Subject: Crop-spraying drone, 30 litres

Hello,

We supply spraying equipment to farm contractors. They need a multirotor battery drone for wet ground, steep plots and standing crops where a tractor can't go. We expect to take 200 a year. It should be a middle-priced product: dependable and repairable, but not a showpiece.

It must carry 30 litres (30 kg) and spray up to 8 litres a minute. Ready to fly with its battery, but with an empty tank, it should weigh 38.3 kg, because our operators' permits are written round 68.3 kg at take-off. Fully loaded it should hover for 0.12 hours, about seven minutes, on 10.5 kW. Our field chargers serve 51.8 V packs.

Open, it has to stand inside a 3.5 m square landing mat, propellers included. For the road it must pack down by hand, without tools, into a space 1.4 m long, 1.2 m wide and 0.9 m high. One person must be able to change the battery from above without tools. The tank must also lift out upwards for cleaning, and a spanner or key is fine there.

It works outdoors in dust, rain and crop chemicals, and is washed down daily. Landings are rough: allow for twice the loaded weight coming down level on the landing gear. If the radio link is lost, the motors must keep running and the aircraft must bring itself home.

We know you as a general metal and plastics workshop. You have no composites shop, so please don't plan on making such parts yourselves, and 200 a year won't pay for large production tools.

Please send us a proposal.

Regards,
Purchasing, spraying equipment

# The design

**What the aircraft has to lift**

The target is 68.3 kg at take-off. My piece estimate comes to 41.9 kg dry, and leads and hoses may add 1.4 kg, so I size for 73.3 kg, or 719 N. Each of six rotors then carries 120 N in hover. At 3,700 rpm the lift would scale to 120 × (3700/2800)² = 210 N, and the structure is sized for that.

**Design decisions**

1. **Six rotors on a regular hexagon.** The motors stand 990 mm from the centre and from their neighbours. The 940 mm propellers clear one another by 50 mm and span 2.92 m.
   - Eight such rotors at the same spacing are at least 3.33 m across. That leaves 85 mm a side on the mat, and adds two motors and arms.
   - Four rotors of equal total area would be 1,151 mm across, and losing one leaves at best an opposite pair, which can't hold the aircraft level.
   - With six, a failed rotor and its opposite can stop and the rest still balance, though the heading is no longer held. At rated torque the other four lift 480 N, enough for the empty aircraft (425 N) but not the full one. A full one must then land at once at peak torque, 480 × 9/5.5 = 785 N against 719 N: the flight controller has that routine. It stops the opposite rotor, shuts the pumps, lets the heading go and comes down where it is. The motors hold their peak for seconds only, so whether they last to the ground, and whether 9% spare can steer it, has to be tested.

2. **Two hubs with an open bay between.** A single central hub would occupy the middle, so the tank would have to hang below and come out between the legs. Instead, two side rails join a front and a rear hub with three arms each, and tank and battery drop in from above. The 10 kg battery sits 155 mm ahead of centre and the liquid about 55 mm behind it: 1,550 against 1,650 kg·mm, nearly balanced when full.

3. **Rails as beams and cable ducts.** Each is 50 × 25 × 2 mm 6061 box. Its two weakest sections are the middle and 88 mm from it. Six rotors at 210 N give 208 and 180 N·m per rail there, and just under 70 MPa at both, before the payload's relief. Bolts have crush sleeves. Battery pins and tank screws cross in bushes, away from the leads.

4. **Hub plates in aluminium.** Carbon plate would be lighter, but we can't make it. We cut 2.5 mm 5052 sheet and accept the mass. The plates clamp the arm roots 50 mm apart.

5. **Arms in bought carbon tube, 40 × 36 mm.** An aluminium tube of that size would add about 0.8 kg over six arms. On the longest arm, 210 N × 522 mm over 2,161 mm³ gives 51 MPa where the tube leaves its tongue.

6. **A fold that keeps its wiring.** Plug-in arms would need every lead and hose parted on each trip. Each arm swings 100° on a pin set 14 mm off its axis.
   - A captive M52 × 2 union sleeve draws the faces together. It leaves its thread after 4.75 turns, then slides clear.
   - Disc springs press a friction washer, so a loose arm doesn't swing freely.
   - Front side arms fold first, then the rear ones outside them, then the middle arms.

7. **Direct-drive motors.** The 10.5 kW target leaves 1,750 W per motor in hover. At 2,800 rpm and about 92% efficiency that is 5.5 N·m, exactly the lasting rating. The 9 N·m peak falls a little short of the 9.6 N·m that 3,700 rpm would ask, so 210 N is an upper bound. Two 6001 bearings carry the shaft, and the speed controller sits in a finned tunnel, inboard of the motor's axis.

8. **Blades that swing.** Hinged blades lie back along a folded arm. Each pulls 3.9 kN at top speed: 0.134 kg × 0.194 m × (387 rad/s)². A bronze bush takes the pivot. The pivot's shoulder is let 4 mm into the hub and held by a plate above, so the screw thread carries no side load. The PBT-GF30 neck of about 233 mm² sees 17 MPa from pull alone.

9. **A battery for seven minutes.** The pack is 51.8 V and 28 Ah, or 1.45 kWh. Hover at 10.5 kW for 0.12 h takes 1.26 kWh. The current is 203 A, against the connector's lasting 400 A. Guides steer the pack onto the floating connector, and two ball lock pins hold it.

10. **Spray from the arms.** Two 4 L/min diaphragm pumps feed twelve 02 flat-fan tips. Such a tip passes about 0.8 L/min at 3 bar, so at 8 L/min the pressure settles near 2.1 bar. The fans stand 8° off their fork, so a fork's two sheets miss each other. One fork shape serves both sides, which leaves the side fans either 2° or 18° off square to the track.

11. **Wide, plain landing gear.** Legs splay 19° to skids 660 mm apart. At twice the loaded weight each foot takes 360 N. The skid overhangs its leg by about 134 mm: 48 N·m over about 445 mm³ at the bolt hole gives 108 MPa. The leg at its brace sees about 42 MPa in bending.

**Cables and hoses**

- A pair of main leads runs in each rail to that hub's distribution board.
- Arm leads pass through the knuckle in a braid, with slack for folding. Ring lugs are M5 for plus and M4 for minus, so they can't be swapped.
- Two data buses join the hubs, and either alone keeps the rear rotors going. In a shared duct, damage could take both, so one runs in the right rail and the other in the left, by way of the battery connector. Where a rail's end has no main leads, the bus has a window and seal of its own.
- Hoses run outside, under the arms, where they can be replaced.

**How the pieces are made**

- Rails, cross members, legs, skids, braces and stems: sawn tube, drilled in jigs.
- Hub plates, trays, bulkhead and hub walls: laser-cut sheet, bent where needed.
- Arm roots, tongues, sleeves, pins and motor parts: turned, then milled or ground where they need it.
- Motor mounts: sawn from one extruded profile, then milled.
- Propeller hubs, hanger heads and leg sockets: milled from bar.
- Gaskets, pads and flat seals: cut on steel-rule dies. Feet and pod caps: pressed in rubber.
- Blades, forks, tee halves and lenses: injection moulded. They repeat within each aircraft and have draft or slides for release.
- Tank: rotomoulded HDPE, 3 mm, with sunk ribs; turned necks are spin-welded on.
- Canopies: vacuum-formed ASA, one shape for front and rear.
- Battery guides and fold clips: printed PA12, with no mould.
- Distribution and lamp boards: etched circuit boards, fitted with their components.
- Bought: battery, connector, stators, magnet rings, bearings, controllers, avionics, pumps, filter, nozzles, carbon tubes, cable seals, O-rings and fasteners.

**Order of assembly**

1. Build each fold knuckle on the bench and bond in its tube.
2. Bolt rails, cross members, hub plates, roots, boards and leg sockets together.
3. Fit legs, clips, braces and skids, then the pump tray.
4. Build the motor pods, clamp them on, connect and slide in the controllers, and hang the nozzles.
5. Fit the avionics, gaskets and canopies.
6. Lower in the tank with its filter, fix four screws and connect the hoses.
7. Check rotor directions on a bench supply, fit propellers, then drop in and pin the battery.

For service, the distribution board lifts out through a hatch and a controller slides out of its pod.

**Check against the brief**

- 30 litres: estimated capacity 31.6 litres; to be tested by filling. The present permits allow less, as the dry weight below shows.
- 8 L/min: not shown. The pumps' rating gives 2 × 4 = 8 L/min, with nothing over. The flow must be measured through filter, hoses and tips; a shortfall needs larger pumps.
- 38.3 kg dry: missed. The estimate is 41.9 kg, perhaps 43.3 with leads and hoses; aluminium plates are part of the price. Full, it breaks the 68.3 kg permits. The buyer must choose: fill about 25 litres (68.3 − 43.3 = 25 kg), or have the permits rewritten for about 73.3 kg. The first finished aircraft must be weighed before either figure is fixed.
- 0.12 h at 10.5 kW: to be tested. The excess mass works against it, and the motors hover at their rated torque. Hover alone takes 1.26 / 1.45 = 87% of the pack. If power or motor heat proves too high, mass must come off, or pack and motors must grow.
- 51.8 V: met, 14 cells at 3.7 V.
- 3.5 m mat: met, 2.92 m.
- Folded space: met, about 1.2 × 1.0 m and 0.78 m high, against 1.4 × 1.2 × 0.9 m.
- Folding without tools: met as drawn, as sleeves and blades are worked by hand. The catches still to come must keep it so.
- Battery from above without tools: met. Two pins pull out by hand, and the 10 kg pack lifts by its handle.
- Tank upwards: met, with four screws, its hoses and the level sensor's lead to undo.
- Landing at twice the weight: to be tested, especially the moulded tees.
- Rain, dust, chemicals and washing: to be tested.
- Return on lost radio: to be tested in flight.
- Wet ground, steep plots, standing crops: sprayed from the air; how the terrain radar holds height over slopes and crops is to be tested.
- Middle price: not costed. Whether 200 a year pays for the moulds isn't shown either; they must be quoted before release.

**Weak spots**

- Hand-tightening a greased sleeve at 5 N·m gives only about 5 / (0.2 × 0.052) = 0.5 kN of clamp. A 129 N·m burst pulls with 2.6 kN at one edge of the 49 mm knuckle, and plain loaded hover with 120 × 0.614 / 0.049 = 1.5 kN, so the faces can part slightly in either and the sleeve carries the rest. The joint must get more clamp, or its sleeve, thread and cone be worked out for the whole moment. Stiffness and wear then need a test. A sleeve that shakes loose would let its arm fold in flight, so each needs a catch, freed by hand, against turning back, and that is missed. The sleeve slides out over the very place behind it where a catch would sit, and the leads fill the tube inside. How the catch is guided, clears the sleeve's way and stays shut through flight and rough landings has to be worked out.
- Blade necks are estimated at 36 MPa with bending, against about 40 MPa in fatigue. They need a spin test before flight. A margin of 1.1 is too thin for a blade that could be thrown at someone: the stress in the necks, and in the roots behind them, must be halved, and that is missed. The necks must be thickened and the roots' pockets made shallower, but a stiffer neck also draws more bending. Its thickness, its taper into the blade and its rise have to be worked out together, with the added mass and pull. Mouldings this thick can hide voids, so sample blades must be cut open before the spin test.

**Not ready to fly: blades, sleeves, rotor loss**

The model that follows still lacks the thicker blade necks and roots, and the sleeve catches. Both hold up release, and so do the knuckles' low clamp and the untested rotor-loss landing; the permit question only caps the fill at about 25 litres.

design.py (build123d, millimetres) builds the pieces and their assembly, and ends with product, the parts list, where each made piece names the folder of its shop programs. Its other words: bodies: what moves as one, the first standing still; joins: how the copies of a body hold; joints: a tree, each at 0 in the pose drawn; stops: copies that meet at the end of a range; cables: drawn only; order: each copy with the way it comes from, and how far; show: about six seconds of the product at work; carries: the load of its use; yearly: how many are made in a year; spec: the ratings, loads, sizes and flows of such a product; drives: what moves each axis; tools: tool points with their payload; balances: it walks, flies, swims or balances. Part 1 of 4:

FILE: design.py
"""Spraying hexacopter with a 30 litre tank. The nose points to -y."""
from functools import cache
from math import asin, atan, atan2, cos, degrees, hypot, radians, sin, tan

from build123d import *


def sind(a): return sin(radians(a))
def cosd(a): return cos(radians(a))
def tand(a): return tan(radians(a))


UP, DOWN = (Align.CENTER, Align.CENTER, Align.MIN), (Align.CENTER, Align.CENTER, Align.MAX)
BOTH = (1, -1)
CUT = Mode.SUBTRACT
CLEAR = {3: 3.4, 4: 4.5, 5: 5.5, 8: 8.2}

# ---- Layout
ROTOR_R, PROP_D, ARM_Z, SWEEP = 990, 940, 580, 10
HUB_Y = ROTOR_R * (sind(30) - cosd(30) * tand(SWEEP))  # where the three arms of a hub meet
MIDDLE_REACH, SIDE_REACH = ROTOR_R - HUB_Y, ROTOR_R * cosd(30) / cosd(SWEEP)
TUBE_D, TUBE_BORE = 40, 36
MIDDLE_TUBE, FRONT_TUBE, REAR_TUBE = 430, 580, 460

# ---- Centre frame
RAIL_W, RAIL_H, RAIL_WALL, RAIL_L, BAY_X, BAY_Y = 25, 50, 2, 630, 128, 211
RAIL_X, RAIL_OUT, CROSS_Y = BAY_X + RAIL_W / 2, BAY_X + RAIL_W, BAY_Y + RAIL_W / 2
RAIL_LOW, RAIL_TOP = ARM_Z - RAIL_H / 2, ARM_Z + RAIL_H / 2
PLATE_T, BEND_R = 2.5, 2.5
BELLY_Z, DECK_Z = RAIL_LOW - PLATE_T, RAIL_TOP + PLATE_T
LEG_X, LEG_Y, SOCKET_PITCH = 146, 200, 22
RAIL_BOLTS, CROSS_BOLT_X = (LEG_Y - SOCKET_PITCH, LEG_Y + SOCKET_PITCH, 300), 100
CRUSH_D, CRUSH_TUBE, CRUSH_WALL = 9.2, 9, 1.7
LEAD_Y, LEAD_WINDOW, LEAD_WINDOW_R = (88, 269), (60, 30), 8  # windows for the main leads
WINDOW_YS, RAIL_SEAL_Y, RAIL_SEAL_T, RAIL_SEAL_GRIP = (-LEAD_Y[1], -LEAD_Y[0], *LEAD_Y), 205, 10, 1.1  # along a rail; a seal parts its end from the weather
MAIN_D, LEAD_X, MAIN_ZS, BUS_D, BUS_X, BUS_Z = 8, 136, (ARM_Z - 9.5, ARM_Z - 0.5), 3.5, 134.8, ARM_Z + 6  # lanes of the main leads and of a rail's one bus cable, under the bushes
BATTERY_PIN_Y, TANK_SCREW_Y, SIDE_HOLE_Z = -168, 135, 14
RAIL_BUSH_D, RAIL_BUSH_SPIGOT, RAIL_BUSH_BORE, RAIL_BUSH_PLAY = 10, 8.5, 6.5, 0.1  # the battery's pins and the tank's screws cross a rail inside bonded bushes, shut off from its leads
PIN_HOLES, SCREW_HOLES = (BATTERY_PIN_Y, -BATTERY_PIN_Y), (-TANK_SCREW_Y, 0, TANK_SCREW_Y)  # one rail serves both sides
PAD_T, PAD_W, PAD_L = 6, 22, 400
SEAT_Z = RAIL_TOP + PAD_T
WEB_Y, WEB_W, WEB_H, FOOT_W, FOOT_L, FOOT_SCREW_Y, WEB_WINDOW = -104.5, 240, 43, 24, 306, -88, (60, 30)  # bay bulkhead
FOOT_RELIEF, FOOT_RELIEF_R = (236, 10), 8  # its foot is cut back, 13.5 from the tank's wall, which bulges 4 there at the most
ISOLATORS, ISOLATOR_HOLE, ISOLATOR_D, ISOLATOR_LIP, ISOLATOR_BORE, ISOLATOR_WASHER = (42, 9), 10, 14, 2.5, 6, 1  # the battery connector floats on four rubber grommets
BOARD_Y, BOARD_W, BOARD_L, BOARD_T, BOARD_HOLES, STANDOFF_L, STANDOFF_D = 316, 120, 90, 2, (54, 39), 10, 4.2
BOARD_Z = BELLY_Z + STANDOFF_L
OUTLET_PITCH, OUTLET_INSET = 18, 9  # an arm's leads end in ring lugs on two 85 A terminals, M5 for plus and M4 for minus so that they can't be swapped
LUG_ROWS, LUG_X, OUTLET_Y, AUX_X, AUX_Y = (-34, -14), (14, 0, -14), 14, 42, -24  # on the board: main leads' three-hole lugs, side arms' terminals, small plugs
TRAY_Y, TRAY_W, TRAY_L, TRAY_T, DAMPERS, DAMPER_H = 312, 164, 100, 2, (74, 42), 10
HATCH, HATCH_WINGS, DRIVER_WAY = (BOARD_W + 8, BOARD_L + 8), (216, 54), 8  # the board lifts out through the hatch; leads drop through its wings
TRAY_Z, SOCKET_ROW = DECK_Z + DAMPER_H + TRAY_T, 11
MANIFOLD_Y, GROMMET_AT, GROMMET_D = 388, (-85, 262), 20
LOOM_SIZES, LOOM_PITCH = (3.5, 3.5, 2, 2, 3, 2.5, 3), 4.5  # the leads that leave the rear hub for pumps and sensors
WALL_T, WALL_R, WALL_HALF, WALL_END_X, WALL_HOLE = 1, 1, 33, 126, 24  # the wall that shuts a hub's bay between its plates
TAB_W, TAB_L, TAB_HOLE = 24, 32, 22
INSERT = (5, 6)  # heat-set M4: diameter, length
CLINCH = {3: (4.2, 6.3, 1.5), 4: (5.4, 7.9, 2)}  # self-clinching nuts: hole, body, height

# ---- Canopy: half of its outline at the shoulder; facets as a point, the way they face and their slope
CANOPY = [(157, 208), (157, 245), (219, 350), (208, 414), (137, 413), (34, 486.5)]
CANOPY_LOW, SHOULDER_Z, CANOPY_T, CANOPY_DRAFT, CANOPY_R, CANOPY_EDGE = 553, 615.5, 2.1, 3, 7, 5
LOW_DOME = [((146, 250, 613), 0, 36), ((126, 398, 613), 22, 34), ((78, 442, 613), 53, 25), ((0, 478, 613), 90, 27), ((0, 0, 650), 90, 0)]
HIGH_DOME = [((114, 300, 630), 0, 48), ((64, 414, 630), 53, 44), ((0, 434, 635), 90, 36), ((0, 208, 650), -90, 27), ((72, 215, 645), -42, 40), ((0, 300, 682), 0, 6)]
ARM_NOTCH, RAIL_NOTCH_Y = 50, 215
SIDE_SCREW_Y, SIDE_SCREW_HOLE = 234, 6.5  # the canopy's rear screws go into well nuts in the rails
GASKET_T, GASKET_W, GASKET_INSET, GASKET_NOTCH, PLATE_INSET = 3, 8, 0.5, 10, 4  # a closed ring overhangs the upper plate, and the skirt wedges down on it

# ---- Fold: sizes along the arm from the butting faces
KNUCKLE_D, SLEEVE_BORE, SLEEVE_D, SLEEVE_L, SPIGOT_L = 48.9, 49.8, 57, 60, 30
FLANGE_L, NECK_D, NECK_L, BLOCK_L, ROOT_BORE = 6, 48, 8, 60, 36
ROOT_END = -SPIGOT_L - FLANGE_L - NECK_L - BLOCK_L
ROOT_SCREWS, ROOT_SCREW_Y = (58, 96), 7.5
STUB, STUB_COLLAR = FRONT_TUBE - REAR_TUBE, 56
PIN_D, PIN_HEAD, PIN_PLAY, PIN_Y, FORK_GAP, TONGUE_PLAY, RELIEF, LUG_FILLET = 8, 12, 0.04, 14, 14, 0.3, 12.5, 6.5  # the tongue's play leaves room for its washer's bond, 0.1 at the most
PIN_TOP, PIN_SEAT, PIN_TIP, PIN_THREAD, PIN_UNDERCUT, PIN_KEY = 14, -10, -17.5, 6, (4.7, 2), (5, 4)  # the tempered pin seats in the lower cheek at 5.5 N m and needs 3 to come loose, against 0.9 of rub; its head runs in the upper one and loads them
# DIN 2093 springs, three nested pairs face to face, 6.45 high when free and 5.6 at most when flat. A shim of 0 to 0.7, chosen for the measured stack, sets 0.7 of travel and 1.8 kN
DISC_D, DISC_BORE, DISC_PAIR, DISC_STACK, DISC_SEAT, SHIM_T = 16, 8.2, 1.8, 5.75, (16.2, 6.7), 0.3
FRICTION_D, FRICTION_T = 18, 1  # the springs press the tongue's dry friction washer on the lower cheek: 5 N m hold a folded arm on a slope of 20 degrees
CORD, RING_X, RING_GROOVE = 2.5, -26.5, (48, 4)  # a greased O-ring, squeezed by an eighth, seals the thread and brakes the sleeve, which still lacks a catch against shaking loose
LUG_R = KNUCKLE_D / 2 - PIN_Y
LUG_FACES = (FORK_GAP / 2 - TONGUE_PLAY, FRICTION_T - FORK_GAP / 2)
DISC_Z = LUG_FACES[0] - DISC_SEAT[1]
DISC_TOP = DISC_Z + SHIM_T + DISC_STACK
STEP_X, STEP_Y, STEP_R = 13, -7.5, 5.5
FOLD = 2 * degrees(atan(RELIEF / LUG_R))
WAY_D, WAY_Y = 20, -8  # cable way through the knuckle: an arm's lead goes in from the hub with its single plugs first, and its ring lugs stay behind
# The sleeve is a union nut: it screws onto the root, and its cone draws the tongue's cone in until the butting faces clamp
LOCK_D, LOCK_PITCH, LOCK_FROM, LOCK_TO, OVERTRAVEL = 52, 2, -13, RING_X + RING_GROOVE[1] / 2, 2
SLEEVE_MOUTH, SLEEVE_THREAD, SLEEVE_RELIEF, SLEEVE_LIP = 52.4, (7.5, 17.5), 4, 45.2
CONE_X, CONE_ANGLE, SHANK_D, LOCK_FREE = 20, 30, 45, 48  # the sleeve frees the fold LOCK_FREE from its seat
TONGUE_L, TUBE_FROM, GLUE_GAP, KEY_X, TUBE_KEY_HOLE = 92, 18, 0.2, 86, 4.1  # two screws at KEY_X clock the tube, back up its bond and stop the sleeve
ARM_LEADS, BRAID_D = ((4.5, -4.5, -2), (4.5, 4.5, -2), (3, 0, 3)), 14  # diameter, y and z of plus, minus and signal
FLUTES, FLUTE_D, FLUTE_DEPTH, FLUTE_L = 16, 10, 1, 28

# ---- Motor pod: from the motor's axis on the arm's axis, x outward
MOUNT_IN, MOUNT_OUT, LAMP_SEAT_L, LAMP_SEAT_D, TUBE_END = -92, 40, 6, 45, -16
BARREL_D, BARREL_CORE, CLAMP_BORE, SLIT, SLIT_END, LUG_Y, LUG_Z = 46, 39.2, 40.1, 5, -37, 12.5, -32
TUNNEL_Y, TUNNEL_LOW, MOUNT_TOP, TUNNEL_WALL, ROOF_T, FINS, FIN_T, FIN_Z = 36, 24.5, 48, 2.5, 4, (27, 35), 2, 12
EAR_Y, EAR_X, MOTOR_SCREWS = 48, 26, (20, 42)
CLAMP_SCREWS, CLAMP_Z = (-82, -60), -24.5  # close under the tube, so that they pull the barrel and don't bend it
HANGER_SCREW_X, KEY_HOLE = 26, 5.2  # the inner hanger screw reaches into a hole in the tube and keys the pod upright
PILOT_D, SPINE_W, WINDOW, PHASE_Y, PHASE_D = 34, 24, (30, 20), 26.5, 13
PHASE_LEAD, PHASE_PITCH_R, ESC_SCREW, WEEP_X, WEEP_D = 4.5, 2.9, (-62, 24), 36, 2.5
FLOOR_Z, ROOF_Z = TUNNEL_LOW + TUNNEL_WALL, MOUNT_TOP - ROOF_T
POD_CAP_T, POD_CAP_LIP, POD_CAP_LOW, POD_CAP_GRIP, POD_CAP_WALL = 2, 5, 25.5, 0.3, 2
LENS_D, LENS_R, LENS_T, LAMP_BOARD_D, LAMP_BOARD_T, LAMP_PADS = 50, 24.2, 2.8, 44, 1.6, 4.2
LENS_TAB, LENS_TAB_T, LENS_SCREW, LENS_TAP = (24, 38), 2.5, (7, -28), (7, 9)  # the tab's width and reach; its screws' places, thread and drilled depth
LENS_CORD, LENS_RING_X, LENS_GROOVE, LAMP_FLATS = 1.5, 43, (42.9, 2), 42.7

# ---- Motor: heights above the arm's axis
BASE_D, BASE_T, BASE_FLOOR, BASE_RIM_D, BASE_PILOT_L, POST_D, POST_STEP_D = 106, 7, 2.5, 84, 3, 34, 38
BEARING_BORE, BEARING_D, BEARING_W, BEARING_SHOULDER, SPACER_L, SPACER_D, SPACER_BORE = 12, 28, 8, 25, 20, 16, 12.2
BEARING_SEAT, LOW_BEARING_Z = BEARING_D - 0.02, MOUNT_TOP - BASE_PILOT_L  # an N7 seat; retaining compound holds the ring when the base is hot
END_CAP_D, END_CAP_H, END_CAP_T, SKIRT_Z = 30, 6, 1.2, 38.5  # the base's pilot runs on into the tunnel as a skirt, and a cap in it shuts the turning shaft end off from the leads
TOP_BEARING_Z = LOW_BEARING_Z + BEARING_W + SPACER_L
POST_TOP = TOP_BEARING_Z + BEARING_W
STATOR_D, STATOR_Z, STACK, AIR_GAP, RING_D, RING_H = 96, 61, 18, 0.5, 104, 22
RING_Z = STATOR_Z + (STACK - RING_H) / 2
BELL_D, BELL_LOW, BELL_TOP, BELL_T, BELL_BOSS_D, BELL_BOSS_Z, BELL_CHAMFER = 108, 56.5, 91, 3, 40, 82.5, 3
VENTS, VENT_D, VENT_Z, DRAINS, DRAIN_W, LEAD_IN = 18, 5, 84.5, 8, 12, 0.4  # the top is shut: air comes in by the notches that drain the base, and is flung out at the vents
SEAT_PCD, SEAT_PILOT, SEAT_PILOT_H = 31, 14, 4  # propeller seat: four M4 on a 31 circle round a 14 pilot
SHAFT_PRESS, SHAFT_SLIP, SHAFT_END, SHAFT_TAP = 12.03, 11.98, LOW_BEARING_Z + 0.3, 12
TOP_RPM, BLADE_PULL = 3700, 3900  # where the propeller takes the motor's 4 kW, and a blade's pull there in newtons; loaded, it hovers at 2800

# ---- Propeller
PIVOT_X, HUB_T, HUB_EAR_R, HUB_GAP, HUB_PLATE_T = 34, 16, 11, 13, 3
HUB_FLANGE, HUB_FLANGE_T, HUB_SPINE, HUB_R, HUB_FILLET = (32, 38), 12, (28, 14), 5, 8.5  # the seat's four screws stand on the flange, beside the spine that carries the plate
PLATE_SCREW_X, PLATE_TAP, HUB_PILOT_L = 8, (9, 12), 8  # thread and drilled depth
ROOT_R, ROOT_L, ROOT_T, WASHER_T = 19, 12, 10.8, 1.6
EYE_BOSS, ROOT_RIM, ROOT_WEB, POCKET_R, POCKET_DRAFT = 21, 3.5, 5.4, 0.8, 4  # both faces of the root are cored between its boss and its rim
CONING, WEB_FLARE = 1, 0.8  # the web rises along the line of pull, and thickens until it runs out into the neck
NECK_X, NECK_T, NECK_RISE = 36, 6.2, 0.65  # where the root's taper ends
PIVOT_D, PIVOT_L, PIVOT_THREAD, PIVOT_HOLE = 8, 20, 11, 8.05
PIVOT_SEAT = PIVOT_L - HUB_GAP - HUB_PLATE_T  # the shoulder is let this far into the hub, so that the blade's pull never crosses the thread
BUSH_D, BUSH_BORE, BUSH_WAIST = 14, 8.05, (13, 3)  # the blade is moulded round its bronze eye
BLADE_Z = BELL_TOP + HUB_T + WASHER_T + ROOT_T / 2
# station from the pivot, leading edge, trailing edge, pitch angle, thickness, rise, and how far the section is filled out to the root's bar.
# The neck's sections are centred on the line of pull and rise at the coning angle: it carries 23 MPa at the most in loaded hover and 36 at top speed.
BLADE = [(NECK_X, ROOT_R, -ROOT_R, 0, NECK_T, NECK_RISE, 1), (46, 19.6, -21.5, 3, 6.2, 0.85, 0.85), (60, 21.7, -28.5, 11, 6.3, 1.1, 0.5), (78, 24.2, -37.5, 18, 6.3, 1.5, 0.15),
         (100, 26.5, -44.5, 20, 6.3, 1.9, 0), (140, 27, -45, 19, 6.3, 2.3, 0), (200, 25, -39, 15, 5.6, 2.2, 0), (270, 21, -32, 12, 4.6, 1, 0),
         (340, 17, -25, 10, 3.5, -1.3, 0), (400, 12, -19, 8, 2.6, -4, 0), (PROP_D / 2 - PIVOT_X, 4, -13, 7, 2, -6, 0)]
SECTION = ((0.06, 0.7), (0.27, 1), (0.62, 0.55))  # share of the chord and of the thickness: the mass lies well forward, against flutter
NOSE_LAND, TAIL_LAND, CROWN = 1.4, 1, 0.1  # both edges end in a land, crowned by this share of its height
CORNER = (HUB_SPINE[0] / 2 - HUB_R - PIVOT_X, HUB_SPINE[1] / 2 - HUB_R)
BLADE_FOLD = degrees(atan2(CORNER[1], CORNER[0]) - asin((ROOT_R + HUB_R) / hypot(*CORNER)))

# ---- Nozzle hanger
HEAD_L, HEAD_W, HEAD_R, HEAD_STEP, HEAD_LOW, HEAD_NECK, HEAD_NECK_R = 66, 30, 12, -43, -74, 26, 9
STEM_D, STEM_WALL, STEM_TOP, STEM_SCREW, LONG_STEM, SHORT_STEM = 20, 1.5, -50, 14, 185, 150
WIDE_SPANS, NARROW_SPANS = (195, 95), (85, 85)  # from the stem to each nozzle
FORK_SOCKET, FORK_DROP, EYE_D, EYE_H, EYE_FLATS, FORK_W, FORK_DEPTH, FORK_WEB, FORK_RIB = 30, 43, 18, 24, 10, 16, 16, 2.6, 2.4
NOZZLE_THREAD, NOZZLE_L, TIP_L, SHANK_TOP, BARB_TOP = 12, 70, 26, 32, 44
FAN_SKEW = 8  # flats in the eyes set the fans across the track, and so far askew that a fork's two sheets miss each other
TEE_Y, TEE_Z, CLIP_X, INNER_CLIP_X, HOSE_D, HOSE_Z = -22, 28, -150, 170, 8, -26

# ---- Landing gear
SPLAY, LEG_D, LEG_L, SKID_D, SKID_L, BRACE_D, BRACE_L, GEAR_WALL = 19, 22, 546, 20, 672, 16, 490, 2
FOOT_D, FOOT_NECK_D, FOOT_GRIP, FOOT_END = 36, 26, 32, 7
FITTING_WALL, FITTING_PLAY, TEE_RUN, TEE_BRANCH, TEE_BOLT, TEE_GAP, BOSS_D = 3, 0.2, 40, 48, 33, 0.6, 10
SKID_FLOOR, BRACE_FLOOR = 7, 17  # from the axis of the tube that passes to the end of the one in the branch; a leg is notched and stands on its skid
BOSS_X = {16: 12, 20: 14.5, 22: 14.5}
LEG_RUN = (BELLY_Z - FOOT_D / 2) / cosd(SPLAY)
LEG_TOP = LEG_RUN - SKID_FLOOR - LEG_L
BRACE_AT = (BRACE_L / 2 + BRACE_FLOOR - LEG_X) / sind(SPLAY)
BRACE_Z = BELLY_Z - BRACE_AT * cosd(SPLAY)
SOCKET_W, SOCKET_L, SOCKET_R, SOCKET_EAR, SOCKET_DEPTH, SOCKET_SCREW = 30, 60, 7, 16, 48, 32
CLIP_Z, CLIP_T, CLIP_PAD, JAW_T, JAW_MOUTH = 488, 10, 10, 3.2, 17.6  # fold clips

# ---- Tank and battery; facets as for the canopy
TANK_T, TANK_R, SHOULDER_R, TANK_X, TANK_FRONT, TANK_REAR, TANK_MID, TANK_LOW = 3, 10, 2.5, 125, -72, 188, 66, 262
TANK_FOOT = [((TANK_X, 0, 0), 0, 90), ((0, TANK_FRONT, 0), -90, 90), ((0, TANK_REAR, 0), 90, 90), ((TANK_X, TANK_FRONT + 16, 0), -45, 90), ((TANK_X, TANK_REAR - 16, 0), 45, 90),
             ((0, 0, 650), 90, 0), ((0, 0, TANK_LOW), 90, 180), ((50, 0, TANK_LOW), 0, 173), ((0, 110, TANK_LOW), 90, 172)]
NECK_TILT, NECK_FOOT = 30, (124, TANK_MID, 718)
RECESS_DEPTH, RECESS_W, RECESS_FLANK, RECESS_END = 9, 64, 25, 55  # the sunk panel runs between the caps, down both slopes and out over a bevel
TANK_ROOF = [((0, 0, 750), 90, 0), ((0, -104, 718), -90, 17), ((0, 203, 738), 90, 20)]
FLANK_YS, FLANK_RAMP, FLANK_STEP, FLANK_Z, FLANK_H = (90, 115, 140), 2, 1, 430, 230  # the flanks' flutes are steps, which leave the mould
RIB_ZS, WAIST_Z, RIB_DEPTH, RIB_FLOOR, RIB_FLANK, RIB_R = (410, 490), 562, 10, 16, 50, 6  # sunk ribs stiffen the front and rear walls; one in each flank keeps it off its rail's lower edge
TANK_HEAD = [((168, 0, 0), 0, 90), ((0, -104, 0), -90, 90), ((0, 203, 0), 90, 90), ((168, -54, 0), -45, 90), ((168, 185, 0), 45, 90),
             ((0, 0, SEAT_Z), 90, 180), (NECK_FOOT, 0, NECK_TILT), *TANK_ROOF]
FILLER_D, FILLER_L, FILLER_MOUTH, FILLER_PITCH, SUMP_D, SUMP_L, SUMP_MOUTH = 88, 32, 66, 4, 44, 22, 24
FILLER_BORE, FILLER_SPIGOT, FILLER_LEDGE, FILLER_THREAD, CAP_RELIEF, SUMP_SPIGOT, SUMP_THREAD, SUMP_PITCH = 76, 72, 28, 20, 8, 32, 14, 3
FILLER_RELIEF, CAP_MOUTH = (83, 6), (89, 4)  # an undercut below the neck's thread and a plain mouth on the cap leave a turn and a half to spare
CAP_D, CAP_H, CAP_T, CAP_CHAMFER, CAP_FLUTES, CAP_FLUTE_D, CAP_FLUTE_DEPTH, CAP_CROWN = 104, 28, 4, 4, 16, 12, 3.5, (64, 2)
SEAL_T, SEAL_GAP, OUTLET_SEAL_T, OUTLET_GAP, OUTLET_SEAL_BORE, VENT_HOLE = 3, 2.4, 2, 1.6, 26, 6  # both seals are squeezed by a fifth
WELL_NUT_D, WELL_FLANGE = 9.5, 3
TANK_BOSS_D, TANK_BOSS_FLANGE, TANK_BOSS_TAP = 14, (26, BAY_X - TANK_X), 12
FLOAT_AT, FLOAT_D, FLOAT_HOLE, FLOAT_LIP = (0, 0), 16, 19, 1.5
BATTERY_FRONT, BATTERY_REAR, BATTERY_LOW, BATTERY_TOP, BATTERY_X, BATTERY_HEAD_X = -203, -107, 366, 650, 125, 140
HANDLE_WELL, HANDLE_SPAN, HANDLE_RISE, HANDLE_W, PACK_BUTTON, PACK_BUTTON_AT = (190, 50, 8), (88, 72), (34, 26), 22, (16, 3), (-20, -16)
HANDLE_FOOT, HANDLE_NECK, BUTTON_FLANGE = (28, 34, 4), 4, (20, 1.5)  # the handle's feet and the buttons' flanges are shut in the pack's case
PACK_SCREW_Y, PACK_SCREW_Z, PACK_SCREW_D = 34, 388, 8  # sunk screws hold the pack's foot
PLUG_W, PLUG_D, PLUG_LOW, PLUG_TOP, PLUG_TAIL, PLUG_TAP = 112, 18, 562, 598, 26.5, 12
PLUG_Y = WEB_Y - ISOLATOR_LIP - PLUG_D / 2
CENTRING_X, CENTRING_D, CENTRING_L, CENTRING_PLAY = 50, 6, 28, 0.1  # two pointed pins draw the connector to the pack before the blades meet their sockets
# Blade (width, thickness, height), its socket's room, and the leaves' thickness and press. A power leaf is free over 18: it presses with 15 N at 220 MPa, and would still touch, at 360 MPa, with the pack's whole play
POWER_CONTACT, POWER_XS = ((12, 3, 14), (14, 9, 26), 0.8, 0.45), (-36, -20, 20, 36)  # two blades a pole
DATA_CONTACT, DATA_XS = ((2.8, 0.8, 10), (3.6, 3.6, 17), 0.25, 0.3), (-7.5, -2.5, 2.5, 7.5)  # CAN high, CAN low, signal ground and pack present, each in a room of its own
LEAF_ROOT, LEAF_TOUCH = 3, 5  # how far a leaf is backed by its room's wall, and where it touches above the blade's foot
BATTERY_Y, BATTERY_DEPTH = (BATTERY_FRONT + BATTERY_REAR) / 2, BATTERY_REAR - BATTERY_FRONT
GUIDE_W, GUIDE_T, GUIDE_L, GUIDE_NOSE, GUIDE_PLAY, GUIDE_FLARE, GUIDE_SCREW_Z, GUIDE_HEAD_WAY = 44, 10, 110, (4, 8), 0.3, (6, 16), 18, 8  # guides take the battery 225 before the blades do
LOCK_PIN_D, LOCK_PIN_PLAY, LOCK_BALLS, LOCK_PIN_GRIP, LOCK_PIN_L = 6, 0.06, 7, 40, 47  # GN 113.3: the balls spread to 7 behind the pack's steel eyes, bored 6 H11, and catch by 0.5 a side

SLED_T, SLED_X, SLED_FRONT, SLED_REAR, SLED_LIP, SLED_BOLT_X = 2, 62, -212, 284, 10, 45
SLED_WINDOWS = ((56, 240, 92), (-172, 36, 70))
SLED_Z = BRACE_Z + BRACE_D / 2
PUMP_X, PUMP_Y, PUMP_SCREW_X, PUMP_AXIS_Z, RADAR_Y, RADAR_SCREW_X = 32, 254, 18, 30, -108, 28
COMPASS, COMPASS_Y = (30, 22, 10), -80  # a third of a metre from the main leads and the pumps


# ======== Sketches and bodies that several pieces share
def lathe(points, axis=Axis.Z):
    """The outline (radius, place along the axis) as a face, to be revolved."""
    spots = [(r, 0, a) if axis == Axis.Z else (a, r, 0) for r, a in points]
    return Face(Wire.make_polygon(spots))


def turned(points):
    with BuildPart(mode=Mode.PRIVATE) as piece:
        revolve(lathe(points), Axis.Z)
    return piece.part


def corners(x, y):
    return [(sx * x, sy * y) for sx in BOTH for sy in BOTH]


def across(x, y, z):
    """A plane whose z runs along +y."""
    return Plane((x, y, z), x_dir=(1, 0, 0), z_dir=(0, 1, 0))


def along(x, y=0, z=0):
    """A plane whose z runs along +x."""
    return Plane((x, y, z), x_dir=(0, 1, 0), z_dir=(1, 0, 0))


def faceted(facets, inset):
    """The body behind all facets and their mirror images."""
    with BuildPart(mode=Mode.PRIVATE) as body:
        with Locations((0, 150, 500)):
            Box(600, 900, 700)
        for (x, y, z), way, slope in facets:
            for s in BOTH if abs(way) != 90 else (1,):
                normal = Vector(s * cosd(way) * sind(slope), sind(way) * sind(slope), cosd(slope))
                split(bisect_by=Plane(Vector(s * x, y, z) - normal * inset, z_dir=normal), keep=Keep.BOTTOM)
    return body.part


def offset_body(core, radius):
    """The core grown by radius, which rounds its edges."""
    with BuildPart(mode=Mode.PRIVATE) as grown:
        add(core)
        offset(amount=radius, kind=Kind.ARC)
    return grown.part


def bent_flange(start, way, width, length, t, angle=90):
    """A flange bent up from a sheet whose underside ends at start, heading along way."""
    plane = Plane(start, x_dir=way, z_dir=Vector(way).cross(Vector(0, 0, 1)))
    def spot(r, a, on=0): return (r * sind(a) + on * cosd(a), BEND_R + t - r * cosd(a) + on * sind(a))
    with BuildPart(mode=Mode.PRIVATE) as flange:
        with BuildSketch(plane):
            with BuildLine():
                for r in (BEND_R, BEND_R + t):
                    ThreePointArc(spot(r, 0), spot(r, angle / 2), spot(r, angle))
                Line(spot(BEND_R, 0), spot(BEND_R + t, 0))
                Polyline(spot(BEND_R, angle), spot(BEND_R, angle, length), spot(BEND_R + t, angle, length), spot(BEND_R + t, angle))
            make_face()
        extrude(amount=width / 2, both=True)
    return flange.part


def hub_outline(inset, radius):
    with BuildSketch(mode=Mode.PRIVATE) as outline:
        Polygon(*CANOPY, *[(-x, y) for x, y in reversed(CANOPY)], align=None)
        if inset:
            offset(amount=-inset, kind=Kind.INTERSECTION)
        fillet(outline.vertices(), radius)
    return outline.sketch


def hinge_at(reach, tube):
    return reach + TUBE_END - tube - TUBE_FROM


HUB_ARMS = [(90, hinge_at(MIDDLE_REACH, MIDDLE_TUBE)), (SWEEP, hinge_at(SIDE_REACH, FRONT_TUBE)), (180 - SWEEP, hinge_at(SIDE_REACH, FRONT_TUBE))]
HUB_ROOTS = [Pos(0, HUB_Y) * Rot(0, 0, way) * Pos(at, 0) for way, at in HUB_ARMS]
HUB_ROOT_HOLES = [tuple((root * Pos(-x, s * ROOT_SCREW_Y)).position)[:2] for root in HUB_ROOTS for x in ROOT_SCREWS for s in BOTH]
HUB_BOLT_HOLES = [(s * x, y) for s in BOTH for x, y in ((LEG_X, RAIL_BOLTS[1]), (LEG_X, RAIL_BOLTS[2]), (CROSS_BOLT_X, CROSS_Y))]


def canopy_tab(side):
    """Where the bend of a canopy tab starts on the lower plate, and the way it heads."""
    a, b = (Vector(side * x, y, 0) for x, y in CANOPY[-2:])
    way = (b - a).cross(Vector(0, 0, side)).normalized()
    reach = BEND_R + PLATE_T
    return (a + b) / 2 + way * ((SHOULDER_Z - BELLY_Z - reach) * tand(CANOPY_DRAFT) - (CANOPY_T + reach) / cosd(CANOPY_DRAFT)), way


def tab_hole(side):
    """The middle of a tab's hole on its outer face, z outward; heights from the lower plate's underside."""
    start, way = canopy_tab(side)
    out, rise = way * cosd(CANOPY_DRAFT) + Vector(0, 0, sind(CANOPY_DRAFT)), Vector(0, 0, cosd(CANOPY_DRAFT)) - way * sind(CANOPY_DRAFT)
    return Plane(start + Vector(0, 0, BEND_R + PLATE_T) + out * (BEND_R + PLATE_T) + rise * TAB_HOLE, x_dir=rise, z_dir=out).location


def side_screw(side):
    """The middle of a rear screw's hole on the canopy's outer face, z outward."""
    z = ARM_Z + SIDE_HOLE_Z
    return Pos(side * (CANOPY[0][0] + (SHOULDER_Z - z) * tand(CANOPY_DRAFT)), SIDE_SCREW_Y, z) * Rot(0, side * (90 - CANOPY_DRAFT), 0)


# ======== Centre frame
RAIL_NUTS = [Pos(-RAIL_X, y, -ARM_Z) * side_screw(1) * Pos(0, 0, -CANOPY_T - WELL_FLANGE) for y in (0, -2 * SIDE_SCREW_Y)]  # on a rail, square to the canopy
RAIL_BUSHES = [along(RAIL_W / 2, y, SIDE_HOLE_Z).location for y in PIN_HOLES + SCREW_HOLES]


def box_tube(length):
    with BuildPart(mode=Mode.PRIVATE) as tube:
        with BuildSketch(Plane.XZ):
            Rectangle(RAIL_W, RAIL_H)
            Rectangle(RAIL_W - 2 * RAIL_WALL, RAIL_H - 2 * RAIL_WALL, mode=CUT)
        extrude(amount=length / 2, both=True)
    return tube.part


def make_side_rail():
    """+x is the outer side."""
    with BuildPart() as rail:
        add(box_tube(RAIL_L))
        with Locations(*[(LEG_X - RAIL_X, s * y) for y in (*RAIL_BOLTS, FOOT_SCREW_Y) for s in BOTH]):
            Cylinder(CLEAR[5] / 2, RAIL_H, mode=CUT)
            Cylinder(CRUSH_D / 2, RAIL_H, align=DOWN, mode=CUT)
        with Locations(*[along(0, y, z) for y, z in corners(BATTERY_Y, GUIDE_SCREW_Z)]):
            Cylinder(CLEAR[4] / 2, RAIL_W, mode=CUT)
            Cylinder(GUIDE_HEAD_WAY / 2, RAIL_W, align=UP, mode=CUT)
        with Locations(*RAIL_BUSHES):
            Cylinder((RAIL_BUSH_SPIGOT + RAIL_BUSH_PLAY) / 2, RAIL_W, align=DOWN, mode=CUT)
            Cylinder((RAIL_BUSH_D + RAIL_BUSH_PLAY) / 2, RAIL_W / 2, align=DOWN, mode=CUT)
        with Locations(*RAIL_NUTS):
            Cylinder(WELL_NUT_D / 2, 4 * RAIL_WALL, mode=CUT)
        with BuildSketch(along(0)):
            with Locations(*[(y, 0) for y in WINDOW_YS]):
                RectangleRounded(*LEAD_WINDOW, LEAD_WINDOW_R)
        extrude(amount=-RAIL_W, mode=CUT)
    return rail.part


def make_cross_member():
    with BuildPart() as member:
        add(box_tube(2 * BAY_X))
        with Locations(*[(0, s * CROSS_BOLT_X) for s in BOTH]):
            Cylinder(CLEAR[5] / 2, RAIL_H, mode=CUT)
            Cylinder(CRUSH_D / 2, RAIL_H, align=DOWN, mode=CUT)
    return member.part


def make_crush_sleeve():
    with BuildPart() as sleeve:
        Cylinder(CRUSH_TUBE / 2, RAIL_H - RAIL_WALL, align=UP)
        Hole(CRUSH_TUBE / 2 - CRUSH_WALL)
    return sleeve.part


def make_rail_bush():
    """z = 0 is the rail's outer face; the shoulder bears on the inside of its inner wall."""
    r, spigot, bore, shoulder, edge = RAIL_BUSH_D / 2, RAIL_BUSH_SPIGOT / 2, RAIL_BUSH_BORE / 2, RAIL_WALL - RAIL_W, 0.3
    with BuildPart() as bush:
        revolve(lathe([(bore + edge, 0), (r, 0), (r, shoulder), (spigot, shoulder), (spigot, edge - RAIL_W), (spigot - edge, -RAIL_W), (bore, -RAIL_W), (bore, -edge)]), Axis.Z)
    return bush.part


def hub_plate_sketch():
    with BuildSketch(mode=Mode.PRIVATE) as plate:
        add(hub_outline(PLATE_INSET, CANOPY_R + 1))
        with Locations(*HUB_ROOT_HOLES, *HUB_BOLT_HOLES):
            Circle(CLEAR[5] / 2, mode=CUT)
    return plate.sketch


def lower_plate_sketch():
    with BuildSketch(mode=Mode.PRIVATE) as plate:
        add(hub_plate_sketch())
        with Locations(*[(s * RAIL_X, LEG_Y - 8) for s in BOTH]):
            RectangleRounded(RAIL_W, 50, 4)
        with Locations(*[(s * LEG_X, RAIL_BOLTS[0]) for s in BOTH]):
            Circle(CLEAR[5] / 2, mode=CUT)
        for s in BOTH:
            start, way = canopy_tab(s)
            with Locations(Location(start, degrees(atan2(way.Y, way.X)))):
                with Locations((-PLATE_T, 0)):
                    Rectangle(10, TAB_W + 8, align=(Align.MIN, Align.CENTER), mode=CUT)
                Rectangle(10, TAB_W, align=(Align.MAX, Align.CENTER))
        with Locations((0, MANIFOLD_Y)):
            Circle(CLEAR[4] / 2, mode=CUT)
        with Locations(GROMMET_AT):
            Circle(GROMMET_D / 2, mode=CUT)
    return plate.sketch


def make_lower_hub_plate():
    with BuildPart() as plate:
        extrude(lower_plate_sketch(), PLATE_T)
        for s in BOTH:
            add(bent_flange(*canopy_tab(s), TAB_W, TAB_L, PLATE_T, 90 + CANOPY_DRAFT))
            with Locations(tab_hole(s)):
                Cylinder(CLINCH[4][0] / 2, PLATE_T, align=DOWN, mode=CUT)
        with Locations(*[(x, BOARD_Y + y) for x, y in corners(*BOARD_HOLES)]):
            Hole(STANDOFF_D / 2)
    return plate.part


def upper_plate_sketch():
    with BuildSketch(mode=Mode.PRIVATE) as plate:
        add(hub_plate_sketch())
        with Locations((0, BOARD_Y)):
            RectangleRounded(*HATCH, 8, mode=CUT)
        with Locations((0, TRAY_Y)):
            RectangleRounded(*HATCH_WINGS, 8, mode=CUT)
        with Locations((0, MANIFOLD_Y)):
            Circle(DRIVER_WAY / 2, mode=CUT)
    return plate.sketch


def make_upper_hub_plate():
    with BuildPart() as plate:
        extrude(upper_plate_sketch(), PLATE_T)
        with Locations(*[(x, TRAY_Y + y) for x, y in corners(*DAMPERS)]):
            Hole(CLINCH[3][0] / 2)
    return plate.part


def bulkhead_foot_sketch():
    with BuildSketch(mode=Mode.PRIVATE) as foot:
        with Locations((0, WEB_Y + PLATE_T + BEND_R + FOOT_W / 2)):
            Rectangle(FOOT_L, FOOT_W)
        fillet(foot.vertices(), 3)
        with Locations((0, WEB_Y + PLATE_T + BEND_R + FOOT_W)):
            RectangleRounded(FOOT_RELIEF[0], 2 * FOOT_RELIEF[1], FOOT_RELIEF_R, mode=CUT)
        with Locations(*[(s * LEG_X, FOOT_SCREW_Y) for s in BOTH]):
            Circle(CLEAR[5] / 2, mode=CUT)
    return foot.sketch


def make_bay_bulkhead():
    with BuildPart() as bulkhead:
        extrude(bulkhead_foot_sketch(), PLATE_T)
        add(bent_flange((0, WEB_Y + PLATE_T + BEND_R, 0), (0, -1, 0), WEB_W, WEB_H, PLATE_T))
        with BuildSketch(across(0, WEB_Y, ARM_Z - BELLY_Z)):
            RectangleRounded(*WEB_WINDOW, 3)
            with Locations(*corners(*ISOLATORS)):
                Circle(ISOLATOR_HOLE / 2)
        extrude(amount=PLATE_T, mode=CUT)
    return bulkhead.part


def make_battery_guide():
    """Its back lies on x = 0, and z = 0 is the rails' middle."""
    (slim, nose), top = GUIDE_NOSE, RAIL_H / 2
    with BuildPart() as guide:
        with Locations((0, 0, top)):
            Box(GUIDE_T, GUIDE_W, GUIDE_L, align=(Align.MAX, Align.CENTER, Align.MAX))
        rim = guide.faces().sort_by(Axis.Z)[-1]
        chamfer(rim.edges().sort_by(Axis.X)[:3], slim, nose, reference=rim)
        with Locations(*[along(0, s * (BATTERY_PIN_Y - BATTERY_Y), SIDE_HOLE_Z) for s in BOTH]):
            Cylinder(LOCK_PIN_D / 2 + 0.5, GUIDE_T, align=DOWN, mode=CUT)
        with Locations(*[along(0, 0, s * GUIDE_SCREW_Z) for s in BOTH]):
            Cylinder(INSERT[0] / 2, INSERT[1] + 1.5, align=DOWN, mode=CUT)
    return guide.part


def wall_corners():
    """The right half of a hub wall's outer face: across the middle root's mouth, the side root's mouth and the rail's end."""
    middle, side = (root * Pos(ROOT_END, 0) for root in HUB_ROOTS[:2])
    back = (side.position.Y - RAIL_L / 2) / cosd(SWEEP)
    return [(middle * Pos(0, -WALL_HALF)).position, (side * Pos(0, WALL_HALF)).position, (side * Pos(0, -back)).position, Vector(WALL_END_X, RAIL_L / 2)]


def make_hub_wall():
    right = wall_corners()
    with BuildPart() as wall:
        with BuildSketch():
            with BuildLine():
                FilletPolyline(*right[::-1], *[Vector(-p.X, p.Y) for p in right], radius=WALL_R + WALL_T)
                offset(amount=WALL_T, side=Side.LEFT)
            make_face()
        extrude(amount=RAIL_H)
        with Locations(*[root * along(ROOT_END, 0, RAIL_H / 2).location for root in HUB_ROOTS]):
            Cylinder(WALL_HOLE / 2, 4 * WALL_T, mode=CUT)
    return wall.part


def make_rail_pad():
    with BuildPart() as pad:
        with BuildSketch():
            RectangleRounded(PAD_W, PAD_L, 3)
            with Locations(*[(LEG_X - RAIL_X + 3, s * y) for y in (RAIL_BOLTS[0], FOOT_SCREW_Y) for s in BOTH]):
                SlotOverall(18, 12, mode=CUT)
        extrude(amount=PAD_T)
    return pad.part


def make_avionics_tray():
    with BuildPart() as tray:
        with BuildSketch():
            RectangleRounded(TRAY_W, TRAY_L, 8)
            with Locations(*corners(*DAMPERS)):
                Circle(CLEAR[3] / 2, mode=CUT)
        extrude(amount=TRAY_T)
    return tray.part


def make_distribution_board():
    with BuildPart() as board:
        with BuildSketch():
            RectangleRounded(BOARD_W, BOARD_L, 4)
            with Locations(*corners(*BOARD_HOLES)):
                Circle(3.2 / 2, mode=CUT)
        extrude(amount=BOARD_T)
    return board.part


# ======== Canopy
@cache
def canopy_core():
    """The facets, set back by the radius that rounds their edges; it reaches well below the rim."""
    low = CANOPY_LOW - 20
    flare = (SHOULDER_Z - low) * tand(CANOPY_DRAFT)
    with BuildPart(mode=Mode.PRIVATE) as roof:
        with Locations((0, HUB_Y, SHOULDER_Z - CANOPY_EDGE)):
            Box(700, 700, 100, align=DOWN)
        add(faceted(LOW_DOME, CANOPY_EDGE))
        add(faceted(HIGH_DOME, CANOPY_EDGE))
    with BuildPart(mode=Mode.PRIVATE) as core:
        for s in BOTH:
            with BuildSketch(Plane.XY.offset(SHOULDER_Z - s * (SHOULDER_Z - low))):
                add(hub_outline(CANOPY_EDGE - s * flare, CANOPY_R))
        loft(ruled=True)
        add(roof.part, mode=Mode.INTERSECT)
    return core.part


def make_canopy():
    """One shape serves as the front canopy and the rear cover."""
    with BuildPart() as canopy:
        add(offset_body(canopy_core(), CANOPY_EDGE))
        add(offset_body(canopy_core(), CANOPY_EDGE - CANOPY_T), mode=CUT)
        split(bisect_by=Plane.XY.offset(CANOPY_LOW), keep=Keep.TOP)
        for root in HUB_ROOTS:
            with BuildSketch(Plane(root * Pos(0, 0, ARM_Z) * along(-SPIGOT_L).location)):
                with Locations((0, -ARM_NOTCH / 2)):
                    SlotOverall(2 * ARM_NOTCH, ARM_NOTCH, rotation=90)
            extrude(amount=-FLANGE_L - NECK_L, mode=CUT)
        with BuildSketch(across(0, RAIL_NOTCH_Y, 0)):
            with Locations(*[(s * (BAY_X + 24), -RAIL_TOP + 38) for s in BOTH]):
                RectangleRounded(52, 82, 3.5)
        extrude(amount=-20, mode=CUT)
        with Locations(*[Pos(0, 0, BELLY_Z) * tab_hole(s) for s in BOTH]):
            Cylinder(5 / 2, 4 * CANOPY_T, mode=CUT)
        with Locations(*[side_screw(s) for s in BOTH]):
            Cylinder(SIDE_SCREW_HOLE / 2, 4 * CANOPY_T, mode=CUT)
    return canopy.part


def make_canopy_gasket():
    with BuildPart() as gasket:
        with BuildSketch():
            add(hub_outline(GASKET_INSET, CANOPY_R + CANOPY_EDGE - GASKET_INSET))
            add(hub_outline(GASKET_INSET + GASKET_W, CANOPY_R), mode=CUT)
            with Locations(*[(s * LEG_X, RAIL_BOLTS[1]) for s in BOTH]):
                Circle(GASKET_NOTCH / 2, mode=CUT)
        extrude(amount=GASKET_T)
    return gasket.part


# ======== Arm folds: x runs out along the arm, which folds toward +y
def lug_sketch(way):
    """The outline of a hinge lug that stands out from the butting face, toward way along x."""
    rise = ((LUG_R + LUG_FILLET) ** 2 - LUG_FILLET ** 2) ** 0.5
    touch = Vector(0, PIN_Y) + Vector(way * LUG_FILLET, -rise) * (LUG_R / (LUG_R + LUG_FILLET))
    with BuildSketch(mode=Mode.PRIVATE) as lug:
        with BuildLine():
            RadiusArc((0, PIN_Y - rise), touch, way * LUG_FILLET)
            ThreePointArc(touch, (way * LUG_R, PIN_Y), (0, PIN_Y + LUG_R))
            Polyline((0, PIN_Y + LUG_R), (0, SLEEVE_D), (-way * 300, SLEEVE_D), (-way * 300, -SLEEVE_D), (0, -SLEEVE_D), (0, PIN_Y - rise))
        make_face()
    return lug.sketch


def root_outline(stub):
    """Radius and x from the knuckle's end inward; stub lengthens the root of a rear side arm."""
    r, flange, neck = SLEEVE_D / 2, -SPIGOT_L - FLANGE_L, -SPIGOT_L - FLANGE_L - stub
    face, lead = -SPIGOT_L - OVERTRAVEL, (LOCK_D - KNUCKLE_D) / 2
    points = [(KNUCKLE_D / 2, LUG_R + 0.5), (KNUCKLE_D / 2, LOCK_FROM), (LOCK_D / 2, LOCK_FROM - lead), (LOCK_D / 2, face), (r, face), (r, flange)]
    if stub:
        points += [(NECK_D / 2, flange - 5), (NECK_D / 2, neck + STUB_COLLAR + 5), (r, neck + STUB_COLLAR), (r, neck)]
    return points + [(NECK_D / 2, neck), (NECK_D / 2, neck - NECK_L), (r, neck - NECK_L), (r, neck - NECK_L - BLOCK_L)]


def fold_root(stub):
    outline = root_outline(stub)
    end = outline[-1][1]
    with BuildPart() as root:
        revolve(lathe([(0, outline[0][1]), *outline, (ROOT_BORE / 2, end), (ROOT_BORE / 2, -TUBE_FROM), (0, -TUBE_FROM)], Axis.X), Axis.X)
        extrude(lug_sketch(1), SLEEVE_D, both=True, mode=Mode.INTERSECT)
        with Locations((-RELIEF, 0, 0)):
            Box(2 * RELIEF, SLEEVE_D, FORK_GAP, align=(Align.MIN, Align.CENTER, Align.CENTER), mode=CUT)
        with Locations(along(-TUBE_FROM, WAY_Y)):
            Cylinder(WAY_D / 2, 2 * TUBE_FROM, align=UP, mode=CUT)
        with Locations((0, PIN_Y)):
            Cylinder(PIN_HEAD / 2, SLEEVE_D, align=UP, mode=CUT)
            Cylinder(PIN_D / 2, -PIN_SEAT, align=DOWN, mode=CUT)
            Cylinder(PIN_THREAD / 2, SLEEVE_D, align=DOWN, mode=CUT)
        with BuildSketch(along(RING_X)):
            Circle(SLEEVE_D / 2)
            Circle(RING_GROOVE[0] / 2, mode=CUT)
        extrude(amount=RING_GROOVE[1] / 2, both=True, mode=CUT)
        for s in BOTH:
            with Locations((end + BLOCK_L / 2, 0, s * (RAIL_H / 2 + 5))):
                Box(BLOCK_L, SLEEVE_D, 10, mode=CUT)
        with Locations(*[(-x - stub, s * ROOT_SCREW_Y) for x in ROOT_SCREWS for s in BOTH]):
            Cylinder(5 / 2, SLEEVE_D, mode=CUT)
    return root.part


def make_arm_root():
    return fold_root(0)


def make_long_arm_root():
    return fold_root(STUB)


def cone_x(diameter):
    """Where the cone of tongue and sleeve has this diameter."""
    return CONE_X + (KNUCKLE_D - diameter) / 2 / tand(CONE_ANGLE)


def make_arm_tongue():
    socket, r = (TUBE_D + GLUE_GAP) / 2, SHANK_D / 2
    with BuildPart() as tongue:
        revolve(lathe([(0, -LUG_R - 0.5), (KNUCKLE_D / 2, -LUG_R - 0.5), (KNUCKLE_D / 2, CONE_X), (r, cone_x(SHANK_D)), (r, TONGUE_L - 1), (r - 1, TONGUE_L),
                       (socket + 0.5, TONGUE_L), (socket, TONGUE_L - 0.5), (socket, TUBE_FROM), (0, TUBE_FROM)], Axis.X), Axis.X)
        extrude(lug_sketch(-1), SLEEVE_D, both=True, mode=Mode.INTERSECT)
        with BuildSketch(along(STEP_X)):
            with Locations(*[(STEP_Y + 25, z + s * 25) for s, z in zip(BOTH, LUG_FACES)]):
                RectangleRounded(50, 50, STEP_R)
        extrude(amount=-2 * STEP_X, mode=CUT)
        with Locations(along(TUBE_FROM, WAY_Y)):
            Cylinder(WAY_D / 2, 2 * TUBE_FROM, align=DOWN, mode=CUT)
        with Locations((0, PIN_Y)):
            Cylinder(PIN_D / 2, SLEEVE_D, mode=CUT)
        with Locations((0, PIN_Y, DISC_Z)):
            Cylinder(DISC_SEAT[0] / 2, DISC_SEAT[1], align=UP, mode=CUT)
        with Locations(across(KEY_X, 0, 0)):
            Cylinder(4 / 2, SLEEVE_D, mode=CUT)
    return tongue.part

def make_fold_pin():
    """z = 0 is the arm's axis."""
    head, r, bolt, neck = (PIN_HEAD - PIN_PLAY) / 2, (PIN_D - PIN_PLAY) / 2, PIN_THREAD / 2, PIN_UNDERCUT[0] / 2
    with BuildPart() as pin:
        revolve(lathe([(0, PIN_TIP), (bolt - 0.7, PIN_TIP), (bolt, PIN_TIP + 0.7), (bolt, PIN_SEAT - PIN_UNDERCUT[1]), (neck, PIN_SEAT - PIN_UNDERCUT[1]), (neck, PIN_SEAT), (r - 0.3, PIN_SEAT), (r, PIN_SEAT + 0.3),
                       (r, DISC_TOP), (head - 0.5, DISC_TOP), (head, DISC_TOP + 0.5), (head, PIN_TOP), (0, PIN_TOP)]), Axis.Z)
        with BuildSketch(Plane.XY.offset(PIN_TOP)):
            RegularPolygon(PIN_KEY[0] / 2, 6, major_radius=False)
        extrude(amount=-PIN_KEY[1], mode=CUT)
    return pin.part


def make_lock_sleeve():
    """z runs out along the arm from the sleeve's mouth."""
    r, mouth, (start, end) = SLEEVE_D / 2, SLEEVE_MOUTH / 2, SLEEVE_THREAD
    with BuildPart() as sleeve:
        revolve(lathe([(mouth + 0.7, 0), (r - 0.7, 0), (r, 0.7), (r, SLEEVE_L - 1.5), (r - 1.5, SLEEVE_L), (SLEEVE_LIP / 2, SLEEVE_L), *[(d / 2, SPIGOT_L + cone_x(d)) for d in (SLEEVE_LIP, SLEEVE_BORE)],
                       (SLEEVE_BORE / 2, end + SLEEVE_RELIEF), (mouth, end + SLEEVE_RELIEF), (mouth, end), (LOCK_D / 2, end), (LOCK_D / 2, start), (mouth, start), (mouth, 1.5)]), Axis.Z)
        with Locations((0, 0, SLEEVE_L)), PolarLocations(r - FLUTE_DEPTH + FLUTE_D / 2, FLUTES):
            Cylinder(FLUTE_D / 2, FLUTE_L, align=DOWN, mode=CUT)
    return sleeve.part


# ======== Motor pod
LENS_SCREWS, ESC_SCREWS = [(s * LENS_SCREW[0], LENS_SCREW[1]) for s in BOTH], [(ESC_SCREW[0], s * ESC_SCREW[1]) for s in BOTH]
PHASE_SPOTS = [(PHASE_PITCH_R * cosd(turn), PHASE_PITCH_R * sind(turn)) for turn in (0, 120, 240)]


def mount_section():
    """The extruded section: tube clamp below, controller tunnel above. Its x is the pod's y."""
    with BuildSketch(mode=Mode.PRIVATE) as section:
        Circle(BARREL_D / 2)
        Rectangle(2 * LUG_Y, -LUG_Z, align=(Align.CENTER, Align.MAX))
        Rectangle(SPINE_W, TUNNEL_LOW, align=(Align.CENTER, Align.MIN))
        with Locations((0, MOUNT_TOP)):
            Rectangle(2 * TUNNEL_Y, MOUNT_TOP - TUNNEL_LOW, align=(Align.CENTER, Align.MAX))
            Rectangle(2 * EAR_Y, ROOF_T, align=(Align.CENTER, Align.MAX))
        with Locations(*[(s * y, FIN_Z) for y in FINS for s in BOTH]):
            Rectangle(FIN_T, TUNNEL_LOW - FIN_Z, align=(Align.CENTER, Align.MIN))
        with Locations((0, (FLOOR_Z + ROOF_Z) / 2)):
            RectangleRounded(2 * (TUNNEL_Y - TUNNEL_WALL), ROOF_Z - FLOOR_Z, 2, mode=CUT)
        Circle(BARREL_CORE / 2, mode=CUT)
    return section.sketch


def make_motor_mount():
    with BuildPart() as mount:
        with BuildSketch(along(MOUNT_IN)):
            add(mount_section())
        extrude(amount=MOUNT_OUT + LAMP_SEAT_L - MOUNT_IN)
        with BuildSketch():
            with Locations((MOUNT_IN, 0)):
                SlotOverall(2 * (SLIT_END - MOUNT_IN), SLIT)
        extrude(amount=LUG_Z, mode=CUT)
        with BuildSketch(along(MOUNT_OUT)):
            Circle(80)
            Circle(LAMP_SEAT_D / 2, mode=CUT)
        extrude(amount=LAMP_SEAT_L, mode=CUT)
        with BuildSketch(along(LENS_RING_X)):
            Circle(LENS_D / 2)
            Circle(LENS_GROOVE[0] / 2, mode=CUT)
        extrude(amount=LENS_GROOVE[1] / 2, both=True, mode=CUT)
        with Locations(*[along(MOUNT_OUT, y, z) for y, z in LENS_SCREWS]):
            Cylinder(3 / 2, LENS_TAP[0], align=DOWN, mode=CUT)
            Cylinder(2.5 / 2, LENS_TAP[1], align=DOWN, mode=CUT)
        with Locations(along(MOUNT_IN)):
            Cylinder(CLAMP_BORE / 2, TUBE_END - MOUNT_IN, align=UP, mode=CUT)
        with BuildSketch(Plane.XY.offset(ROOF_Z)):
            with Locations(*corners(EAR_X + 50, TUNNEL_Y + 20)):
                RectangleRounded(100, 40, 6.5)
        extrude(amount=ROOF_T, mode=CUT)
        with BuildSketch():
            SlotOverall(*WINDOW)
        extrude(amount=FLOOR_Z, mode=CUT)
        with Locations((0, 0, ROOF_Z)):
            Cylinder(PILOT_D / 2, ROOF_T, align=UP, mode=CUT)
            with Locations((0, PHASE_Y)):
                Cylinder(PHASE_D / 2, 2 * ROOF_T, mode=CUT)
            with Locations(*corners(*MOTOR_SCREWS)):
                Cylinder(CLEAR[4] / 2, ROOF_T, align=UP, mode=CUT)
            with Locations(*ESC_SCREWS):
                Cylinder(CLEAR[3] / 2, ROOF_T, align=UP, mode=CUT)
        with Locations(*[across(x, 0, CLAMP_Z) for x in CLAMP_SCREWS]):
            Cylinder(5 / 2, LUG_Y, align=UP, mode=CUT)
            Cylinder(CLEAR[5] / 2, LUG_Y, align=DOWN, mode=CUT)
        with Locations(*[(s * HANGER_SCREW_X, 0) for s in BOTH]):
            Cylinder(5 / 2, -LUG_Z, align=DOWN, mode=CUT)
        with Locations((WEEP_X, 0)):
            Cylinder(WEEP_D / 2, -LUG_Z, align=DOWN, mode=CUT)
    return mount.part


def make_pod_cap():
    """A rubber plug for an end of the controller's tunnel; z points out of it, y up."""
    lip = (2 * (TUNNEL_Y - TUNNEL_WALL + POD_CAP_GRIP), ROOF_Z - FLOOR_Z + 2 * POD_CAP_GRIP)
    with BuildPart() as cap:
        with BuildSketch():
            with Locations((0, (MOUNT_TOP - 0.5 + POD_CAP_LOW - FLOOR_Z - ROOF_Z) / 2)):
                RectangleRounded(2 * TUNNEL_Y, MOUNT_TOP - 0.5 - POD_CAP_LOW, 2)
        extrude(amount=POD_CAP_T, taper=3)
        with BuildSketch():
            RectangleRounded(*lip, 2 + POD_CAP_GRIP)
        extrude(amount=-POD_CAP_LIP, taper=1)
        with BuildSketch(Plane.XY.offset(-POD_CAP_LIP)):
            RectangleRounded(lip[0] - 2 * POD_CAP_WALL, lip[1] - 2 * POD_CAP_WALL, 1.2)
        extrude(amount=POD_CAP_LIP, taper=1, mode=CUT)
    return cap.part


def make_lamp_lens():
    """Screwed on by its tab; its ledge holds the lamp board down, and two flats key it."""
    r, seat, ledge = LENS_D / 2, LAMP_SEAT_D / 2 + 0.1, LAMP_SEAT_L + LAMP_BOARD_T
    with BuildPart() as lens:
        with BuildSketch(Plane.XZ):
            with BuildLine():
                Polyline((LENS_R - LENS_T, ledge), (seat, ledge), (seat + 0.15, 0.8), (seat + 0.6, 0), (r, 0), (r - 0.05, 2.5), (LENS_R, ledge))
                outside = CenterArc((0, ledge), LENS_R, 0, 75)
                inside = CenterArc((0, ledge), LENS_R - LENS_T, 0, 75)
                Polyline(outside @ 1, (0, (outside @ 1).Y), (0, (inside @ 1).Y), inside @ 1)
            make_face()
        revolve(axis=Axis.Z)
        with BuildSketch(Plane.XY.offset(ledge)):
            Circle(seat + 0.5)
            Rectangle(LENS_D, LAMP_FLATS + 0.2, mode=CUT)
        extrude(amount=0.2 - LAMP_BOARD_T)
        with BuildSketch():
            RectangleRounded(*LENS_TAB, 4, align=(Align.CENTER, Align.MAX))
            Circle(LENS_R, mode=CUT)
            with Locations(*LENS_SCREWS):
                Circle(CLEAR[3] / 2, mode=CUT)
        extrude(amount=LENS_TAB_T)
    return lens.part


def make_lamp_board():
    with BuildPart() as board:
        with BuildSketch():
            Circle(LAMP_BOARD_D / 2)
            Rectangle(LENS_D, LAMP_FLATS, mode=Mode.INTERSECT)
        extrude(amount=LAMP_BOARD_T)
    return board.part


def make_motor_base():
    top, floor, seat, step = MOUNT_TOP + BASE_T, MOUNT_TOP + BASE_FLOOR, BEARING_SEAT / 2, BEARING_SHOULDER / 2
    pilot, post, cap, ledge = (PILOT_D - 0.1) / 2, (POST_D - 0.05) / 2, END_CAP_D / 2, SKIRT_Z + END_CAP_H
    with BuildPart() as base:
        revolve(lathe([(seat + 0.3, ledge), (cap, ledge), (cap, SKIRT_Z + 0.5), (cap + 0.5, SKIRT_Z), (pilot - 0.5, SKIRT_Z), (pilot, SKIRT_Z + 0.5),
                       (pilot, MOUNT_TOP), (BASE_D / 2, MOUNT_TOP), (BASE_D / 2, top), (BASE_RIM_D / 2, top), (BASE_RIM_D / 2, floor),
                       (POST_STEP_D / 2, floor), (POST_STEP_D / 2, STATOR_Z), (post, STATOR_Z), (post, POST_TOP - 0.5), (post - 0.5, POST_TOP), (seat + 0.4, POST_TOP), (seat, POST_TOP - 0.4), (seat, TOP_BEARING_Z),
                       (step, TOP_BEARING_Z), (step, LOW_BEARING_Z + BEARING_W), (seat, LOW_BEARING_Z + BEARING_W), (seat, ledge + 0.3)]), Axis.Z)
        with Locations(*corners(*MOTOR_SCREWS)):
            Hole(4 / 2)
        with Locations((0, PHASE_Y)):
            Hole(PHASE_D / 2)
        with Locations((0, 0, floor)), PolarLocations(BASE_D / 2, DRAINS):
            Box(BASE_D / 3, DRAIN_W, BASE_T, align=UP, mode=CUT)
    return base.part


SEAT_HOLES = corners(SEAT_PCD / 2 * cosd(45), SEAT_PCD / 2 * sind(45))
